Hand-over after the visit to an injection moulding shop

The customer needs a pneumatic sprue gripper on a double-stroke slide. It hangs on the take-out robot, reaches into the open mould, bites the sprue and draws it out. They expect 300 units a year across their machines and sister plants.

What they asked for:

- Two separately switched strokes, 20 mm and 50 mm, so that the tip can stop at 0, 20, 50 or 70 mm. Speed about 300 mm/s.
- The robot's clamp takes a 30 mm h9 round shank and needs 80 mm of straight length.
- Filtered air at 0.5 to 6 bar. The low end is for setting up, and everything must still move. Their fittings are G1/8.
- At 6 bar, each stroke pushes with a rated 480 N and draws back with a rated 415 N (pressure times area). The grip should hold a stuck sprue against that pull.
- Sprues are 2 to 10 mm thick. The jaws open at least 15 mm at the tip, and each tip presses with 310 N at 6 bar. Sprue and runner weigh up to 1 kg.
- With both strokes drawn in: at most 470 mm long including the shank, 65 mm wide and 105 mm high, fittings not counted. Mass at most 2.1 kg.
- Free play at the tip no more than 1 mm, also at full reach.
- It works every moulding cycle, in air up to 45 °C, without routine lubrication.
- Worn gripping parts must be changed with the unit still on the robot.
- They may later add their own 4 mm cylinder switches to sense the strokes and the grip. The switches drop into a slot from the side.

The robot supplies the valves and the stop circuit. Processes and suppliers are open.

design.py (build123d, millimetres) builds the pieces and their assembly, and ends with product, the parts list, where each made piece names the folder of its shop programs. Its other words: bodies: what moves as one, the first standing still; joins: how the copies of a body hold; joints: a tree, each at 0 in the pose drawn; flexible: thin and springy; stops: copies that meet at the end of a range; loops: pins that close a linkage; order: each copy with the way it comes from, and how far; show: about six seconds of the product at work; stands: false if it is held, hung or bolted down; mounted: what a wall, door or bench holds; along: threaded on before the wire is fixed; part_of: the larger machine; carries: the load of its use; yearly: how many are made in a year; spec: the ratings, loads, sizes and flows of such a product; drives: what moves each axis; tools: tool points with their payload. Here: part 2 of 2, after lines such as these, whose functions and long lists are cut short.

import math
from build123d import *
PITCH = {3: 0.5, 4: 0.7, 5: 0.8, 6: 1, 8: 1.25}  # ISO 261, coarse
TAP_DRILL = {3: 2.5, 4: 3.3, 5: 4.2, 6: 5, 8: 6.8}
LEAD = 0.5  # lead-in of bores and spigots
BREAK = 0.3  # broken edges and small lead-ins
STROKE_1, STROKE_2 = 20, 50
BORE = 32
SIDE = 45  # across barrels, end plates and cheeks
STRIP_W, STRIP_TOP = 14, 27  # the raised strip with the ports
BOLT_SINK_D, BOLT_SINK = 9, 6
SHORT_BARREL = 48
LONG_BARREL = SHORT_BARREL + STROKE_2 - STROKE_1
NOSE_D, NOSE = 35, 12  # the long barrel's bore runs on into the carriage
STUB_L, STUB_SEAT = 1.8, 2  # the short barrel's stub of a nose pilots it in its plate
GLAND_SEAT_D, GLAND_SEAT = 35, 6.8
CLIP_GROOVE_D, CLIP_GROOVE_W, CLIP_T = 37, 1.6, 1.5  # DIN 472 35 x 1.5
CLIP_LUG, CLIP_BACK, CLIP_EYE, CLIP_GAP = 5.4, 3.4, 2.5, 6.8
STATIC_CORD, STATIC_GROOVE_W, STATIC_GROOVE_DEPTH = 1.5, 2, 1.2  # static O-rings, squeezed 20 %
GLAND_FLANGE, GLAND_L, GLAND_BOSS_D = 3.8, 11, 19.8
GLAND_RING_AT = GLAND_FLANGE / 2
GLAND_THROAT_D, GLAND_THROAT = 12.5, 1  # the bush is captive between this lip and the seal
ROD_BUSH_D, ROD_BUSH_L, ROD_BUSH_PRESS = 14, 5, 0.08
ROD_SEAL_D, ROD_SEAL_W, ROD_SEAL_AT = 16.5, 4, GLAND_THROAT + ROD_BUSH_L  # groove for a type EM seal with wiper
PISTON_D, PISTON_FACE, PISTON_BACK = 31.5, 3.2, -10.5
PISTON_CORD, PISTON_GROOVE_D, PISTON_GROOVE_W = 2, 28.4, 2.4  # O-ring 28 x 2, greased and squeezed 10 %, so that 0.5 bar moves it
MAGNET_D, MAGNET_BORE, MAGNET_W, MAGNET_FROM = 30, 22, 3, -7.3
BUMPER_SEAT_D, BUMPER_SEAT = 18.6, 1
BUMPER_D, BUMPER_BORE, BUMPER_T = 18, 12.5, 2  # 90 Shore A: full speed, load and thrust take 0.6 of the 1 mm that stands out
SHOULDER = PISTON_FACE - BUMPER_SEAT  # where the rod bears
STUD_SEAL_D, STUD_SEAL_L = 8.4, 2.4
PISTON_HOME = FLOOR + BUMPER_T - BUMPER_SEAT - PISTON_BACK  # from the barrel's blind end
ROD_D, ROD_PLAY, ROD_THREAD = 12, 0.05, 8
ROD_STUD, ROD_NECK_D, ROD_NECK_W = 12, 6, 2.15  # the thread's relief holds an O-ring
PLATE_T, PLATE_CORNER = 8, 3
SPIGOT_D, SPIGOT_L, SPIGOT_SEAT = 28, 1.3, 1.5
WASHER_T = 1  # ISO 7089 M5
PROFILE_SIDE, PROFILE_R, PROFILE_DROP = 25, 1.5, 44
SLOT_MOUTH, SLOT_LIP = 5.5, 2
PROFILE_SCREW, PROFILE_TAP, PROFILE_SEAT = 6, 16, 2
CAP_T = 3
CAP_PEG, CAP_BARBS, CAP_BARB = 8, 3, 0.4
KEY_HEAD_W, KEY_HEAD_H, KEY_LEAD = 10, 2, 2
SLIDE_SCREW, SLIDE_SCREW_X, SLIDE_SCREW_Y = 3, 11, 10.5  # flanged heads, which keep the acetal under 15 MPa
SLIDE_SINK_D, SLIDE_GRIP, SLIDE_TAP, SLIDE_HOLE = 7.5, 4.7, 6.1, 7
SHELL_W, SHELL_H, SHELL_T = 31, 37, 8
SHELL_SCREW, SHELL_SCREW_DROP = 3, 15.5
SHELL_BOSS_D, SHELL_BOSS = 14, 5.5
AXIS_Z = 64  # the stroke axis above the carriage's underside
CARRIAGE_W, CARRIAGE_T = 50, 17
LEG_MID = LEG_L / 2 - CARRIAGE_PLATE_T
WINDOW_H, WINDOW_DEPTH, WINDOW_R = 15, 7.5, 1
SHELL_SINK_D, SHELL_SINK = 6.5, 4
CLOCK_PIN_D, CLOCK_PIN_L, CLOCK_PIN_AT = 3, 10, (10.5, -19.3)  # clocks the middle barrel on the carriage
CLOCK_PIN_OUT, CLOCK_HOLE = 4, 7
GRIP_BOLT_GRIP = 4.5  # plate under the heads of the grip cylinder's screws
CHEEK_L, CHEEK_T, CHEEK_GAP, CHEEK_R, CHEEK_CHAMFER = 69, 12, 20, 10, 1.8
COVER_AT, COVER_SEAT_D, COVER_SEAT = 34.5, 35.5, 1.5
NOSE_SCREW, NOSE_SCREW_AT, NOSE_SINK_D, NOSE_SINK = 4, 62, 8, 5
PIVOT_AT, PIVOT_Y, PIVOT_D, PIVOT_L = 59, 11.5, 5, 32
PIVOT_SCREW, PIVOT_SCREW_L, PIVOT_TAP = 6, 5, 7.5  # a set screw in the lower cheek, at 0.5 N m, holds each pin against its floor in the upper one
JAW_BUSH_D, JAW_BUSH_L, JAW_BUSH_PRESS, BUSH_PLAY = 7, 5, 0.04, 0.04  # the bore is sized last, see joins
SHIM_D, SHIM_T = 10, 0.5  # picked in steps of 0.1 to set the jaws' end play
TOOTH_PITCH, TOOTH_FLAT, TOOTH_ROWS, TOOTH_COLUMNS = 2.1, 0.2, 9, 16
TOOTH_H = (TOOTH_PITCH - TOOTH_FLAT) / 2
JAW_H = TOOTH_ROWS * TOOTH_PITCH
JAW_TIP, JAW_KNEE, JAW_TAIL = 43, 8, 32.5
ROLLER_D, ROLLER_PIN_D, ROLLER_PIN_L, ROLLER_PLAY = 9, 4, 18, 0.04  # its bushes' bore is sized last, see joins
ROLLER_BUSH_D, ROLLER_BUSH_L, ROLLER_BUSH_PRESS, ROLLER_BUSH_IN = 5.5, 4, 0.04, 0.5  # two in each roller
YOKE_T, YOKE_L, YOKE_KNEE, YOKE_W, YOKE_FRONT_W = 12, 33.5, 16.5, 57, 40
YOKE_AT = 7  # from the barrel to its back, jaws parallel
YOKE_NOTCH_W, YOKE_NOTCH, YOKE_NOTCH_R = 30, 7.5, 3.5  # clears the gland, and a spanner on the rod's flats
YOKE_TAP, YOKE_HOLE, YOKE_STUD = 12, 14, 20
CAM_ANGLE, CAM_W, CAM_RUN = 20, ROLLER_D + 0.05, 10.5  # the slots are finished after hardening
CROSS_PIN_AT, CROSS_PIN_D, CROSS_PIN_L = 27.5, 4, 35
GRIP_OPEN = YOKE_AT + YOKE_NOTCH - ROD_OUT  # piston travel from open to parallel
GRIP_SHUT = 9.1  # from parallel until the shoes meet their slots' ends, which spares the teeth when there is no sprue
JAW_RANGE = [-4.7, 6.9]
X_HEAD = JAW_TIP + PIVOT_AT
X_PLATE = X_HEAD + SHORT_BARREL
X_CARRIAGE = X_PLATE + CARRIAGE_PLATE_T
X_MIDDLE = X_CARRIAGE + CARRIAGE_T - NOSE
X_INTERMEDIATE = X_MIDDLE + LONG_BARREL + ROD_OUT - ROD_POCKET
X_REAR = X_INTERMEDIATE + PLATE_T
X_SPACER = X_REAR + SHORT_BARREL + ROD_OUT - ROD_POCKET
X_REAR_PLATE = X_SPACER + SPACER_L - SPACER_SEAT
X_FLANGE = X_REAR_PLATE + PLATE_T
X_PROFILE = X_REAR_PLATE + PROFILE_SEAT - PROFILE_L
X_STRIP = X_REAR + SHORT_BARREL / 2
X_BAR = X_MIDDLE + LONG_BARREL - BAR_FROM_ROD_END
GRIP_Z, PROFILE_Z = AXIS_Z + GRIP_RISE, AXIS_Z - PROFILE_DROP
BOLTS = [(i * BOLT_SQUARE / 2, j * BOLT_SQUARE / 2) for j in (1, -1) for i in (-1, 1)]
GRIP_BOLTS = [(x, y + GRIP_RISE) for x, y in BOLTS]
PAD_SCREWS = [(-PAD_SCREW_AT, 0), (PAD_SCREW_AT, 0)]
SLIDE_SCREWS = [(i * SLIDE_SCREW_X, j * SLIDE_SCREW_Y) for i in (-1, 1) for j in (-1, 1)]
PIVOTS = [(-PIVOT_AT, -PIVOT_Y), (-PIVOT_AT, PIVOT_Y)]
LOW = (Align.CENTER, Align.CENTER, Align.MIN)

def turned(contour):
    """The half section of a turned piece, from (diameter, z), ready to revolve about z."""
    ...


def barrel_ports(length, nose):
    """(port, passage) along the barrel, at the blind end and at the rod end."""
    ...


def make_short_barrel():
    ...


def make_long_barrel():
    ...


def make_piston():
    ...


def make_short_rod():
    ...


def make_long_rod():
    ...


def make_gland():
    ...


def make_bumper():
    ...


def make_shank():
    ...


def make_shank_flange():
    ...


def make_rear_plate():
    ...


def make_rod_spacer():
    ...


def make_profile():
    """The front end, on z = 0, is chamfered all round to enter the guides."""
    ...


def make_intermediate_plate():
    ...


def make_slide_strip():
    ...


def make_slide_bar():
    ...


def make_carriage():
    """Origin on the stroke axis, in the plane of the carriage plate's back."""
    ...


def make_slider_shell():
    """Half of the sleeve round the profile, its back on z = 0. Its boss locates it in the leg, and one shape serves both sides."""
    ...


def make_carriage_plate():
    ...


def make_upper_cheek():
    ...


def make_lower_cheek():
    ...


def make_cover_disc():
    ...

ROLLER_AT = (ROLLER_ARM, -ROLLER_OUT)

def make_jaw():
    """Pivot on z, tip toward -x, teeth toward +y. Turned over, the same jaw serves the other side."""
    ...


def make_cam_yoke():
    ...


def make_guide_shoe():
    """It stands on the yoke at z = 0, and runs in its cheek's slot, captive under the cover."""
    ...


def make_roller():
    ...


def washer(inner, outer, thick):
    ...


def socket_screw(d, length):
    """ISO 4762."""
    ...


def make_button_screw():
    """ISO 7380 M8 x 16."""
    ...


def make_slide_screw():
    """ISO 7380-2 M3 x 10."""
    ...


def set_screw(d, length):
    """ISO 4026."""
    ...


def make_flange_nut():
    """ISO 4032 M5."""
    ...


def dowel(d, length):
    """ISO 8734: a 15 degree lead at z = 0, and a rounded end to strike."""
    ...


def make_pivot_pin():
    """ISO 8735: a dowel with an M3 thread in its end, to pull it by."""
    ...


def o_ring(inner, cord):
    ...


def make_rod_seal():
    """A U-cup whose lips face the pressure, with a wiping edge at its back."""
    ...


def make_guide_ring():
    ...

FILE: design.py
def make_circlip():
    outer = CLIP_GROOVE_D / 2
    reach, across = outer - CLIP_LUG + CLIP_EYE, CLIP_GAP / 2 + CLIP_EYE
    turn = math.asin(across / reach)
    with BuildPart() as clip:
        with BuildSketch() as flat:
            Circle(outer + CLIP_BACK)
            with Locations((0, -0.2 * CLIP_BACK)):
                Circle(outer - 0.8 * CLIP_BACK, mode=Mode.SUBTRACT)
            with Locations(Rot(0, 0, math.degrees(turn))), Locations((-CLIP_GAP / 4, -outer)):
                Rectangle(2 * CLIP_EYE + CLIP_GAP / 2, 2 * CLIP_LUG)
            mirror(about=Plane.YZ)
            Circle(outer, mode=Mode.INTERSECT)
            Rectangle(CLIP_GAP, 2 * outer, align=(Align.CENTER, Align.MAX), mode=Mode.SUBTRACT)
            fillet(flat.vertices(), 0.2 * CLIP_BACK)
            with Locations(*[(side * across, -reach * math.cos(turn)) for side in (-1, 1)]):
                Circle(CLIP_EYE / 2, mode=Mode.SUBTRACT)
        extrude(amount=CLIP_T)
    return clip.part


def make_profile_cap():
    """Its back on z = 0; a barbed peg grips in the profile's core, and a tongue in the lower slot clocks it."""
    side = PROFILE_SIDE - 0.2
    with BuildPart() as cap:
        with BuildSketch():
            RectangleRounded(side, side, PROFILE_R)
        extrude(amount=-CAP_T)
        chamfer(cap.edges().group_by(Axis.Z)[0], LEAD)
        crest = TAP_DRILL[PROFILE_SCREW] + 0.08  # the barbs as crushed; free, they are 0.5 over the core
        root, pitch = crest - 2 * CAP_BARB, CAP_PEG / (CAP_BARBS + 1)
        barbs = [p for k in range(1, CAP_BARBS + 1) for p in ((root, k * pitch), (crest, k * pitch), (crest, (k + 0.5) * pitch))]
        revolve(turned([(0, 0), (root, 0), *barbs, (root, CAP_PEG), (0, CAP_PEG)]), Axis.Z)
        with Locations((0, SLOT_LIP + 1.2 - PROFILE_SIDE / 2)):
            Box(KEY_HEAD_W, KEY_HEAD_H, CAP_PEG / 2, align=LOW)
    return cap.part


# ================================================================ places
def along(x, z=AXIS_Z, y=0):
    """A place whose z points back along the product and whose y points up."""
    return Plane(origin=(x, y, z), x_dir=(0, 1, 0), z_dir=(1, 0, 0)).location


def beside(way, x, y, z):
    """A place on the near (-1) or far (1) side whose z points inward."""
    return Location((x, way * y, z), (90 * way, 0, 0))


FIRST_TOOTH = JAW_TIP - TOOTH_H
OVER = Rot(180, 0, 0)
WAYS = (-1, 1)

# The rear, the middle and the grip cylinder: where each barrel's blind end stands, its rod end, and its piston.
BARRELS = [along(X_REAR), along(X_MIDDLE), Plane(origin=(X_PLATE, 0, GRIP_Z), x_dir=(0, 0, -1), z_dir=(-1, 0, 0)).location]
GLANDS = [at * Pos(0, 0, length - GLAND_SEAT) for at, length in zip(BARRELS, (SHORT_BARREL, LONG_BARREL, SHORT_BARREL))]
PISTONS = [at * Pos(0, 0, PISTON_HOME + out) for at, out in zip(BARRELS, (0, 0, GRIP_OPEN))]
SLIDES = [Pos(x, 0, AXIS_Z - SIDE / 2) * OVER for x in (X_STRIP, X_BAR)]
HEAD = Pos(X_HEAD, 0, GRIP_Z)
YOKE = HEAD * Pos(-YOKE_AT, 0)
CHEEKS = [HEAD * Pos(0, 0, CHEEK_GAP / 2), HEAD * OVER * Pos(0, 0, CHEEK_GAP / 2)]
JAWS = [HEAD * Pos(-PIVOT_AT, -PIVOT_Y), HEAD * OVER * Pos(-PIVOT_AT, -PIVOT_Y)]
X_LEGS = X_CARRIAGE + LEG_MID

if __name__ == "__main__":
    short_barrel, short_rod, piston, gland, bumper = make_short_barrel(), make_short_rod(), make_piston(), make_gland(), make_bumper()
    jaw, roller, shoe, cover, shell = make_jaw(), make_roller(), make_guide_shoe(), make_cover_disc(), make_slider_shell()
    circlip, rod_seal, guide_ring, nut, slide_screw = make_circlip(), make_rod_seal(), make_guide_ring(), make_flange_nut(), make_slide_screw()
    piston_seal, stud_seal = o_ring(BORE - 2 * PISTON_CORD, PISTON_CORD), o_ring(ROD_NECK_D, STATIC_CORD)
    gland_seal, flange_washer = o_ring(GLAND_SEAT_D - 2 * STATIC_CORD, STATIC_CORD), washer(5.3, 10, WASHER_T)
    magnet, rod_bush = washer(MAGNET_BORE, MAGNET_D, MAGNET_W), washer(ROD_D, ROD_BUSH_D + ROD_BUSH_PRESS, ROD_BUSH_L)
    jaw_bush, shim = washer(PIVOT_D + BUSH_PLAY, JAW_BUSH_D + JAW_BUSH_PRESS, JAW_BUSH_L), washer(PIVOT_D + BUSH_PLAY, SHIM_D, SHIM_T)
    pivot_pin, pivot_screw, roller_pin = make_pivot_pin(), set_screw(PIVOT_SCREW, PIVOT_SCREW_L), dowel(ROLLER_PIN_D, ROLLER_PIN_L)
    roller_bush = washer(ROLLER_PIN_D + ROLLER_PLAY, ROLLER_BUSH_D + ROLLER_BUSH_PRESS, ROLLER_BUSH_L)
    m3x12, m4x16, m5x25, m5x50, m5x60, m5x70 = (socket_screw(*s) for s in ((3, 12), (4, 16), (5, 25), (5, 50), (5, 60), (5, 70)))
    assembly = Compound(children=[
        along(X_FLANGE) * make_shank(),  # Shank-1
        along(X_FLANGE) * make_shank_flange(),  # Shank flange-1
        along(X_REAR_PLATE) * make_rear_plate(),  # Rear plate-1
        *[along(X_FLANGE + PLATE_T) * Pos(*p) * m5x25 for p in BOLTS],  # Flange screw
        *[along(X_REAR_PLATE - WASHER_T) * Pos(*p) * flange_washer for p in BOLTS],  # Flange washer
        *[along(X_REAR_PLATE - WASHER_T) * Pos(*p) * OVER * nut for p in BOLTS],  # Flange nut
        along(X_SPACER) * make_rod_spacer(),  # Rod spacer-1
        along(X_FLANGE - SPIGOT_SEAT) * socket_screw(ROD_THREAD, 25),  # Rear rod screw-1
        along(X_PROFILE, PROFILE_Z) * make_profile(),  # Profile-1
        along(X_FLANGE, PROFILE_Z) * socket_screw(PROFILE_SCREW, 20),  # Profile screw-1
        along(X_PROFILE, PROFILE_Z) * make_profile_cap(),  # Profile cap-1
        *[at * short_barrel for at in BARRELS[::2]],  # Short barrel
        BARRELS[1] * make_long_barrel(),  # Long barrel-1
        *[at * gland for at in GLANDS],  # Gland
        *[at * Pos(0, 0, GLAND_RING_AT) * gland_seal for at in GLANDS],  # Gland seal
        *[at * Pos(0, 0, GLAND_THROAT) * rod_bush for at in GLANDS],  # Rod bush
        *[at * Pos(0, 0, ROD_SEAL_AT) * rod_seal for at in GLANDS],  # Rod seal
        *[at * Pos(0, 0, GLAND_FLANGE) * circlip for at in GLANDS],  # Circlip
        *[at * piston for at in PISTONS],  # Piston
        *[at * piston_seal for at in PISTONS],  # Piston seal
        *[at * Pos(0, 0, MAGNET_FROM) * guide_ring for at in PISTONS],  # Guide ring
        *[at * Pos(0, 0, MAGNET_FROM - MAGNET_W) * magnet for at in PISTONS],  # Magnet
        *[at * Pos(0, 0, z) * bumper for z in (PISTON_BACK + BUMPER_SEAT - BUMPER_T, SHOULDER) for at in PISTONS],  # Bumper
        *[at * Pos(0, 0, SHOULDER - ROD_NECK_W / 2) * stud_seal for at in PISTONS],  # Stud seal
        *[at * Pos(0, 0, SHOULDER) * short_rod for at in PISTONS[::2]],  # Short rod
        PISTONS[1] * Pos(0, 0, SHOULDER) * make_long_rod(),  # Long rod-1
        *[BARRELS[0] * Pos(*p, SHORT_BARREL - BOLT_SINK) * m5x50 for p in BOLTS],  # Rear barrel screw
        along(X_INTERMEDIATE) * make_intermediate_plate(),  # Intermediate plate-1
        along(X_REAR - STUB_SEAT) * make_button_screw(),  # Middle rod screw-1
        SLIDES[0] * make_slide_strip(),  # Slide strip-1
        SLIDES[1] * make_slide_bar(),  # Slide bar-1
        *[at * Pos(*p, SLIDE_GRIP) * slide_screw for at in SLIDES for p in SLIDE_SCREWS],  # Slide screw
        *[BARRELS[1] * Pos(*p, LONG_BARREL - BOLT_SINK) * m5x70 for p in BOLTS],  # Middle barrel screw
        Pos(X_CARRIAGE, 0, AXIS_Z) * make_carriage(),  # Carriage-1
        along(X_CARRIAGE + CARRIAGE_T + CLOCK_PIN_OUT - CLOCK_PIN_L) * Pos(*CLOCK_PIN_AT) * dowel(CLOCK_PIN_D, CLOCK_PIN_L),  # Barrel dowel-1
        *[beside(way, X_LEGS, SHELL_W / 2, PROFILE_Z) * shell for way in WAYS],  # Slider shell
        *[beside(way, X_LEGS, CARRIAGE_W / 2 - SHELL_SINK, PROFILE_Z - SHELL_SCREW_DROP) * OVER * m3x12 for way in WAYS],  # Shell screw
        along(X_PLATE) * make_carriage_plate(),  # Carriage plate-1
        *[along(X_CARRIAGE + CARRIAGE_T - WINDOW_DEPTH) * Pos(*p) * m4x16 for p in PAD_SCREWS],  # Plate screw
        *[along(X_PLATE + GRIP_BOLT_GRIP) * Pos(*p) * m5x60 for p in GRIP_BOLTS],  # Grip barrel screw
        CHEEKS[0] * make_upper_cheek(),  # Upper cheek-1
        CHEEKS[1] * make_lower_cheek(),  # Lower cheek-1
        *[at * Pos(-COVER_AT, 0, CHEEK_T - COVER_SEAT) * cover for at in CHEEKS],  # Cover disc
        CHEEKS[0] * Pos(-NOSE_SCREW_AT, 0, CHEEK_T - NOSE_SINK) * socket_screw(NOSE_SCREW, 25),  # Nose screw-1
        YOKE * make_cam_yoke(),  # Cam yoke-1
        YOKE * Pos(-YOKE_NOTCH - YOKE_STUD / 2, 0) * Rot(0, -90, 0) * set_screw(ROD_THREAD, YOKE_STUD),  # Yoke stud-1
        YOKE * Pos(-CROSS_PIN_AT, 0, -CROSS_PIN_L / 2) * dowel(CROSS_PIN_D, CROSS_PIN_L),  # Cross pin-1
        *[at * Pos(-CROSS_PIN_AT, 0, YOKE_T / 2) * shoe for at in (YOKE, YOKE * OVER)],  # Guide shoe
        *[at * jaw for at in JAWS],  # Jaw
        *[HEAD * Pos(*p, PIVOT_L / 2) * OVER * pivot_pin for p in PIVOTS],  # Pivot pin
        *[HEAD * Pos(*p, -PIVOT_L / 2 - PIVOT_SCREW_L) * OVER * pivot_screw for p in PIVOTS],  # Pivot screw
        *[at * Pos(0, 0, z) * jaw_bush for at in JAWS for z in (-JAW_H / 2, JAW_H / 2 - JAW_BUSH_L)],  # Jaw bush
        *[at * Pos(*p, -SHIM_T) * shim for at in CHEEKS for p in PIVOTS],  # Shim
        *[at * Pos(*ROLLER_AT, -ROLLER_PIN_L / 2) * roller_pin for at in JAWS],  # Roller pin
        *[at * Pos(*ROLLER_AT, -YOKE_T / 2) * roller for at in JAWS],  # Roller
        *[at * Pos(*ROLLER_AT, z) * roller_bush for at in JAWS for z in (ROLLER_BUSH_IN - YOKE_T / 2, YOKE_T / 2 - ROLLER_BUSH_IN - ROLLER_BUSH_L)],  # Roller bush
    ])


# ================================================================ product
def copies(name, *numbers):
    return [f"{name}-{n}" for n in numbers]


def made(name, material, finish, **more):
    return {name: {"folder": name.lower().replace(" ", "_"), "material": material, "finish": finish, **more}}


def put(names, way, travel, **more):
    return {"put": [names] if isinstance(names, str) else names, "from": way, "travel": travel, **more}


BARREL_NAMES, ROD_NAMES = ("Short barrel-1", "Long barrel-1", "Short barrel-2"), ("Short rod-1", "Long rod-1", "Short rod-2")
FRONT, BACK, UP, DOWN, NEAR, FAR = [-1, 0, 0], [1, 0, 0], [0, 0, 1], [0, 0, -1], [0, -1, 0], [0, 1, 0]


def barrel_set(n):
    return [BARREL_NAMES[n - 1], *[f"{name}-{n}" for name in ("Gland", "Gland seal", "Rod bush", "Rod seal", "Circlip")]]


def piston_set(n):
    return [ROD_NAMES[n - 1], *copies("Bumper", n, n + 3), *[f"{name}-{n}" for name in ("Piston", "Piston seal", "Guide ring", "Magnet", "Stud seal")]]


def cylinder_steps(n, rod_end, blind_end):
    """The rod is tightened into the bare piston, which stands on two pins. Piston and gland are dressed aside, then go into the barrel."""
    return [
        {"group": f"rod {n}", "steps": [{"put": [ROD_NAMES[n - 1]]}, put(f"Stud seal-{n}", blind_end, 15)]},
        {"group": f"piston {n}", "steps": [
            {"put": [f"Piston-{n}"]}, put(f"@rod {n}", rod_end, 20), put(f"Piston seal-{n}", rod_end, 80), put(f"Guide ring-{n}", blind_end, 12),
            put(f"Magnet-{n}", blind_end, 10), put(f"Bumper-{n}", blind_end, 10), put(f"Bumper-{n + 3}", rod_end, 80)]},
        {"group": f"gland {n}", "steps": [
            {"put": [f"Gland-{n}"]}, put(f"Rod bush-{n}", rod_end, 15), put(f"Rod seal-{n}", rod_end, 10), put(f"Gland seal-{n}", blind_end, 10)]},
        {"group": f"cylinder {n}", "steps": [
            {"put": [BARREL_NAMES[n - 1]]}, put(f"@piston {n}", rod_end, 80), put(f"@gland {n}", rod_end, 30),
            put(f"Circlip-{n}", rod_end, 30), *fitted_to_cylinder(n)]},
    ]


def slide_screws(n):
    return copies("Slide screw", *range(4 * n - 3, 4 * n + 1))


def fitted_to_cylinder(n):
    if n == 3:
        return [put("Yoke stud-1", FRONT, 15), put("Cam yoke-1", FRONT, 20)]
    return [put(("Slide strip-1", "Slide bar-1")[n - 1], DOWN, 15), put(slide_screws(n), DOWN, 20)]


def jaw_steps(n, outward):
    upper, lower = (2, 1) if n == 1 else (3, 4)
    return [
        {"group": f"roller {n}", "steps": [{"put": [f"Roller-{n}"]}, put(f"Roller bush-{upper}", UP, 10), put(f"Roller bush-{lower}", DOWN, 10)]},
        {"group": f"jaw {n}", "steps": [
            {"put": [f"Jaw-{n}"]}, put(f"Jaw bush-{upper}", UP, 10), put(f"Jaw bush-{lower}", DOWN, 10),
            put(f"@roller {n}", outward, 15), put(f"Roller pin-{n}", UP if n == 1 else DOWN, 25)]},
    ]


def point(place):
    return [round(v, 3) for v in place.position]


def air_way(n, end):
    """From a port into its chamber, with the piston drawn away from that end."""
    length, nose = (LONG_BARREL, NOSE) if n == 2 else (SHORT_BARREL, 0)
    port, passage = barrel_ports(length, nose)[end]
    at = BARRELS[n - 1]
    room = Pos(0, BORE / 2 - 3, passage - 3) if end else Pos(0, BORE / 2 - 0.5, passage - 0.4)
    return {"of": "air", "bar": 6, "in": point(at * Pos(0, STRIP_TOP - 2, port)), "out": point(at * room)}


def cam_line(way):
    return [math.cos(math.radians(CAM_ANGLE)), way * math.sin(math.radians(CAM_ANGLE)), 0]


AL, EXTRUDED, POM = "aluminium 6061-T6", "aluminium 6063-T6", "acetal (POM)"
BRIGHT, SATIN, BLACK = "#e2e4e6 anodised", "#c6c6c5 anodised", "#2e2e30 anodised"
FORCE, PULL = 480, 415  # N at 6 bar, on the piston's full face and on its rod side
TIP_FORCE = 310  # N, the least at each jaw's first teeth; after friction they give about 345 open and 385 shut

# Air: one rail, filtered air at 0.5 to 6 bar, from three 5/2 valves on the robot, which also has the stop circuit.
#   stroke 1: rear barrel, front port extends, rear port retracts
#   stroke 2: middle barrel, front port extends, rear port retracts
#   grip: side ports, rear port shuts the jaws, front port opens them
# Grease: lithium soap, NLGI 2, fit for NBR and acetal, on all seals, bores and rods and in the cam slots, for life.
# Service, with all six ports vented: a set screw and a pull dowel under the head free each jaw with its roller and bushes.
# One M6 screw frees the profile, which pulls out forward and bares shells and slide pieces. With stroke 2 drawn out by hand,
# a key reaches the middle barrel's four screws, and carriage and gripper come off as one. Each cylinder stays a closed unit.
product = {
    "name": "Sprue gripper on a double-stroke slide, 20 + 50 mm",
    "yearly": 300,
    "pieces": {
        **made("Shank", AL, BRIGHT), **made("Shank flange", AL, BRIGHT), **made("Rear plate", AL, BRIGHT), **made("Rod spacer", AL, BRIGHT),
        **made("Profile", EXTRUDED, SATIN), **made("Short barrel", EXTRUDED, SATIN), **made("Long barrel", EXTRUDED, SATIN),
        **made("Gland", AL, BRIGHT), **made("Bumper", "rubber NBR", "black rubber"),
        **made("Piston", AL, BRIGHT, threads=[{"male": False, "d": ROD_THREAD, "pitch": PITCH[ROD_THREAD], "from": [0, 0, SHOULDER - STUD_SEAL_L], "to": [0, 0, PISTON_BACK + BUMPER_SEAT]}]),
        **{name: entry for piece in ("Short rod", "Long rod") for name, entry in made(
            piece, "steel C45", "chrome", threads=[{"male": True, "d": ROD_THREAD, "pitch": PITCH[ROD_THREAD], "from": [0, 0, -ROD_NECK_W], "to": [0, 0, -ROD_STUD]}]).items()},
        **made("Intermediate plate", AL, BRIGHT), **made("Slide strip", POM, "#f0f0ee plastic"), **made("Slide bar", POM, "#f0f0ee plastic"),
        **made("Carriage", AL, BRIGHT), **made("Carriage plate", AL, BRIGHT),
        **made("Slider shell", POM, "#58595b plastic"),
        **made("Upper cheek", AL, BLACK), **made("Lower cheek", AL, BLACK), **made("Cover disc", "aluminium 5052-H32", "#8a3a40 anodised"),
        **made("Jaw", "alloy steel 42CrMo4", "zinc steel"), **made("Cam yoke", "alloy steel 42CrMo4", "zinc steel"), **made("Roller", "bearing steel 100Cr6", "ground steel"),
        **made("Guide shoe", POM, "#4a4b4d plastic"),
        **{name: {"bought": size, "finish": "zinc steel"} for name, size in {
            "Flange screw": "ISO4762 M5x25", "Flange nut": "ISO4032 M5", "Profile screw": "ISO4762 M6x20",
            "Rear rod screw": "ISO4762 M8x25", "Middle rod screw": "ISO7380 M8x16", "Yoke stud": "ISO4026 M8x20",
            "Rear barrel screw": "ISO4762 M5x50", "Middle barrel screw": "ISO4762 M5x70", "Grip barrel screw": "ISO4762 M5x60",
            "Plate screw": "ISO4762 M4x16", "Nose screw": "ISO4762 M4x25", "Pivot screw": "ISO4026 M6x5", "Shell screw": "ISO4762 M3x12"}.items()},
        "Flange washer": {"bought": "ISO7089 M5", "finish": "blackened steel"},
        "Slide screw": {"bought": "flanged button screw M3 x 10, flange 6.9, steel 10.9, ISO 7380-2", "material": "steel", "finish": "zinc steel", "grams": 0.8,
                        "threads": [{"male": True, "d": SLIDE_SCREW, "pitch": PITCH[SLIDE_SCREW], "from": [0, 0, 0], "to": [0, 0, -10]}]},
        "Piston seal": {"bought": "ORING 28x2"}, "Gland seal": {"bought": "ORING 32x1.5"}, "Stud seal": {"bought": "ORING 6x1.5"},
        "Rod seal": {"bought": "pneumatic rod seal with wiper, type EM, 12 x 16.5 x 4, NBR, 10 bar", "material": "rubber NBR", "finish": "black rubber", "grams": 0.4},
        "Rod bush": {"bought": "polymer sleeve bearing 12 x 14 x 5, bore E10 once pressed into an H7 seat", "material": "PA6-GF30", "finish": "dark grey plastic", "grams": 0.3},
        "Guide ring": {"bought": "split piston guide ring 32 x 29 x 3, PTFE", "material": "PTFE", "finish": "#7a5a3a plastic", "grams": 0.9, "flexible": True},
        "Magnet": {"bought": "ring magnet 30 x 22 x 3, bonded ferrite", "material": "ferrite", "finish": "dark grey plastic", "grams": 3.5},
        "Circlip": {"bought": "bore circlip DIN 472 35 x 1.5, groove 37 x 1.6", "material": "spring steel", "finish": "blackened spring steel", "grams": 3.3, "flexible": True},
        "Profile cap": {"bought": "end cap with barbed peg for slotted profile 25 x 25, polyamide", "material": "PA6", "finish": "black plastic", "grams": 2.3},
        "Pivot pin": {"bought": "hardened pull dowel 5 m6 x 32, inside thread M3, steel, ISO 8735", "material": "hardened steel, 60 HRC", "finish": "ground steel", "grams": 4.6},
        "Roller pin": {"bought": "hardened dowel pin 4 m6 x 18, steel, ISO 8734", "material": "hardened steel, 60 HRC", "finish": "ground steel", "grams": 1.8},
        "Cross pin": {"bought": "hardened dowel pin 4 m6 x 35, steel, ISO 8734", "material": "hardened steel, 60 HRC", "finish": "ground steel", "grams": 3.4},
        "Barrel dowel": {"bought": "hardened dowel pin 3 m6 x 10, steel, ISO 8734", "material": "hardened steel, 60 HRC", "finish": "ground steel", "grams": 0.55},
        "Roller bush": {"bought": "wrapped composite bush 4 x 5.5 x 4", "material": "mild steel strip with sintered bronze and PTFE lining", "finish": "tin-plated steel", "grams": 0.34},
        "Jaw bush": {"bought": "wrapped composite bush 5 x 7 x 5", "material": "mild steel strip with sintered bronze and PTFE lining", "finish": "tin-plated steel", "grams": 0.7},
        "Shim": {"bought": "shim ring 5 x 10 x 0.5, steel, DIN 988", "material": "steel", "finish": "steel", "grams": 0.23},
    },
    "bodies": {
        "frame": ["Shank-1", "Shank flange-1", "Rear plate-1", "Rod spacer-1", "Profile-1", *piston_set(1)],
        "first stage": [*barrel_set(1), *piston_set(2), "Intermediate plate-1", "Middle rod screw-1", "Slide strip-1",
                        *copies("Rear barrel screw", 1, 2, 3, 4), *slide_screws(1)],
        "second stage": [*barrel_set(2), *barrel_set(3), "Slide bar-1", "Carriage-1", "Carriage plate-1", "Upper cheek-1", "Lower cheek-1", "Nose screw-1",
                         "Barrel dowel-1", *slide_screws(2),
                         *[c for name in ("Slider shell", "Shell screw", "Plate screw", "Cover disc", "Pivot pin", "Pivot screw") for c in copies(name, 1, 2)],
                         *[c for name in ("Middle barrel screw", "Grip barrel screw", "Shim") for c in copies(name, 1, 2, 3, 4)]],
        "grip slide": [*piston_set(3), "Yoke stud-1", "Cam yoke-1", "Cross pin-1", *copies("Guide shoe", 1, 2)],
        "near jaw": ["Jaw-1", "Roller pin-1", *copies("Jaw bush", 1, 2)],
        "far jaw": ["Jaw-2", "Roller pin-2", *copies("Jaw bush", 3, 4)],
        "near roller": ["Roller-1", *copies("Roller bush", 1, 2)],
        "far roller": ["Roller-2", *copies("Roller bush", 3, 4)],
    },

    # Screws and rods are tightened to 0.25 (M3), 2.5 (M4), 4 (M5), 6 (M6) and 8 N m (M8); threadlocker, on every thread in metal, is not listed as a join
    "joins": [
        *[[f"{part}-{n}", f"{host}-{n}", how] for n in (1, 2, 3) for part, host, how in (
            ("Rod bush", "Gland", "press"), ("Magnet", "Piston", "glue"))],
        *[[f"Bumper-{n + k}", f"Piston-{n}", "glue"] for n in (1, 2, 3) for k in (0, 3)],
        # Pressing closes the wrapped bushes onto their m6 pins: each pair is then burnished in line to the bore as drawn, within 0.01.
        *[[f"{host} bush-{n}", f"{host}-{(n + 1) // 2}", "press"] for host in ("Jaw", "Roller") for n in (1, 2, 3, 4)],
        *[join for n in (1, 2) for join in ([f"Roller pin-{n}", f"Jaw-{n}", "press"], ["Cross pin-1", f"Guide shoe-{n}", "press"])],
        ["Cover disc-1", "Upper cheek-1", "glue"], ["Cover disc-2", "Lower cheek-1", "glue"], ["Profile cap-1", "Profile-1", "press"],
        ["Shank-1", "Shank flange-1", "press"], ["Barrel dowel-1", "Carriage-1", "press"],
        ["Cross pin-1", "Cam yoke-1", "glue"],  # retaining compound, which cures once the cheeks have lined the shoes up
    ],
    "joints": [
        {"name": "stroke 1", "type": "slide", "on": "frame", "moves": "first stage", "at": point(GLANDS[0]), "axis": FRONT, "range": [0, STROKE_1]},
        {"name": "stroke 2", "type": "slide", "on": "first stage", "moves": "second stage", "at": point(GLANDS[1]), "axis": FRONT, "range": [0, STROKE_2]},
        {"name": "grip", "type": "slide", "on": "second stage", "moves": "grip slide", "at": point(GLANDS[2]), "axis": FRONT, "range": [-GRIP_OPEN, GRIP_SHUT]},
        {"name": "near jaw", "type": "hinge", "on": "second stage", "moves": "near jaw", "at": point(JAWS[0]), "axis": DOWN, "range": JAW_RANGE},
        {"name": "far jaw", "type": "hinge", "on": "second stage", "moves": "far jaw", "at": point(JAWS[1]), "axis": UP, "range": JAW_RANGE},
        *[{"name": f"{side} roller", "type": "hinge", "on": f"{side} jaw", "moves": f"{side} roller", "at": point(at * Pos(*ROLLER_AT)), "axis": UP}
          for side, at in zip(("near", "far"), JAWS)],
    ],
    "loops": [{"type": "slot", "between": ["grip slide", body], "at": point(at * Pos(*ROLLER_AT)), "axis": UP, "along": cam_line(way)}
              for body, at, way in zip(("near roller", "far roller"), JAWS, WAYS)],
    "stops": [
        {"joint": "stroke 1", "at": 0, "between": ["Bumper-1", "Short barrel-1"]}, {"joint": "stroke 1", "at": STROKE_1, "between": ["Bumper-4", "Gland-1"]},
        {"joint": "stroke 2", "at": 0, "between": ["Bumper-2", "Long barrel-1"]}, {"joint": "stroke 2", "at": STROKE_2, "between": ["Bumper-5", "Gland-2"]},
        {"joint": "grip", "at": -GRIP_OPEN, "between": ["Bumper-3", "Short barrel-2"]}, {"joint": "grip", "at": GRIP_SHUT, "between": ["Guide shoe-1", "Upper cheek-1"]},
    ],
    # Rated for the outstroke; the return stroke gives PULL
    "drives": [{"joint": joint, "by": [BARREL_NAMES[n - 1], f"Piston-{n}"], "rated": FORCE, "peak": FORCE, "speed": speed}
               for n, joint, speed in ((1, "stroke 1", 300), (2, "stroke 2", 300), (3, "grip", 100))],
    "tools": [{"on": "Jaw-1", "at": [TOOTH_COLUMNS * TOOTH_PITCH / 2, 0, GRIP_Z], "payload_kg": 1}],
    # A jig holds the carriage plate, the jaws and the lower cheek until their screws are in
    "order": [
        *cylinder_steps(1, BACK, FRONT), *cylinder_steps(2, BACK, FRONT), *cylinder_steps(3, FRONT, BACK),
        *jaw_steps(1, NEAR), *jaw_steps(2, FAR),
        {"group": "carriage", "steps": [
            {"put": ["Carriage-1"]}, put("Barrel dowel-1", BACK, 25),
            *[{"put": [f"Slider shell-{n}"], "path": [[0, -way * (SHELL_BOSS + BREAK), 0], [0, 0, -45]]} for n, way in zip((1, 2), WAYS)],
            put("Shell screw-1", NEAR, 25), put("Shell screw-2", FAR, 25)]},
        {"put": ["@cylinder 3"]},
        put("Carriage plate-1", BACK, 10),
        {"group": "lower cheek", "steps": [
            {"put": ["Lower cheek-1"]}, put(copies("Pivot screw", 1, 2), DOWN, 10), put(copies("Pivot pin", 1, 2), UP, 15),
            put(copies("Shim", 3, 4), UP, 30), put("Cover disc-2", DOWN, 10)]},
        *[{"put": [f"@jaw {n}"], "path": [[-10 * v for v in cam_line(way)], [-30, 0, 0]]} for n, way in zip((1, 2), WAYS)],
        put("Cross pin-1", UP, 35), put("Guide shoe-2", DOWN, 20), put("Guide shoe-1", UP, 20),
        put("@lower cheek", DOWN, 35), put(copies("Shim", 1, 2), UP, 15), put("Upper cheek-1", UP, 30), put("Nose screw-1", UP, 35), put("Cover disc-1", UP, 10),
        put(copies("Grip barrel screw", 1, 2, 3, 4), BACK, 75),
        put("@carriage", BACK, 35), put(copies("Plate screw", 1, 2), BACK, 30),
        put("@cylinder 2", BACK, 40), put(copies("Middle barrel screw", 1, 2, 3, 4), BACK, 85),
        put("Intermediate plate-1", BACK, 15), put("Middle rod screw-1", BACK, 25),
        put("@cylinder 1", BACK, 15), put(copies("Rear barrel screw", 1, 2, 3, 4), BACK, 65),
        put("Profile-1", BACK, 220), put("Rod spacer-1", BACK, 15), put("Rear plate-1", BACK, 15), put("Rear rod screw-1", BACK, 35),
        put("Profile screw-1", BACK, 30),  # tightened with both strokes drawn in, so that the guides line the profile up with the rods
        {"group": "shank", "steps": [{"put": ["Shank flange-1"]}, put("Shank-1", FRONT, 105)]}, put("@shank", BACK, 15),
        put(copies("Flange washer", 1, 3), NEAR, 15), put(copies("Flange washer", 2, 4), FAR, 15),
        put(copies("Flange nut", 1, 3), NEAR, 15), put(copies("Flange nut", 2, 4), FAR, 15), put(copies("Flange screw", 1, 2, 3, 4), BACK, 35),
        put("Profile cap-1", FRONT, 15),
    ],
    "show": [
        {"move": {"grip": -GRIP_OPEN}, "seconds": 0.6},
        {"move": {"stroke 1": STROKE_1}, "seconds": 0.7},
        {"move": {"stroke 2": STROKE_2}, "seconds": 1.1},
        {"move": {"grip": GRIP_SHUT}, "seconds": 0.7},
        {"move": {"stroke 1": 0}, "seconds": 0.7},
        {"move": {"stroke 2": 0}, "seconds": 1.1},
        {"move": {"grip": -GRIP_OPEN}, "seconds": 0.7},
        {"move": {"grip": 0}, "seconds": 0.4},
    ],
    "stands": False,
    "mounted": ["Shank-1"],
    "part_of": "take-out robot of an injection moulding machine",
    "carries": [{"on": ["Jaw-1", "Jaw-2"], "newtons": PULL, "way": FRONT}],  # a sprue that sticks, against a retracting cylinder
    "spec": {
        "size": [425.5, None, 94.5],
        "grams": 1690,
        "mates": [["Short barrel-1", "G1/8"], ["Long barrel-1", "G1/8"], ["Short barrel-2", "G1/8"]],
        "work": [{"drive": "grip", "by": "fluid", "out": "near jaw", "travel": round(JAW_RANGE[1] - JAW_RANGE[0], 1), "newtons": round(2 * TIP_FORCE * FIRST_TOOTH), "rated": FORCE}],
        "loads": [*[{"in": name, "bar": 6} for name in BARREL_NAMES], *[{"joint": joint, "newtons": FORCE} for joint in ("stroke 1", "stroke 2", "grip")]],
        "flows": [air_way(n, end) for n in (1, 2, 3) for end in (0, 1)],
    },
}
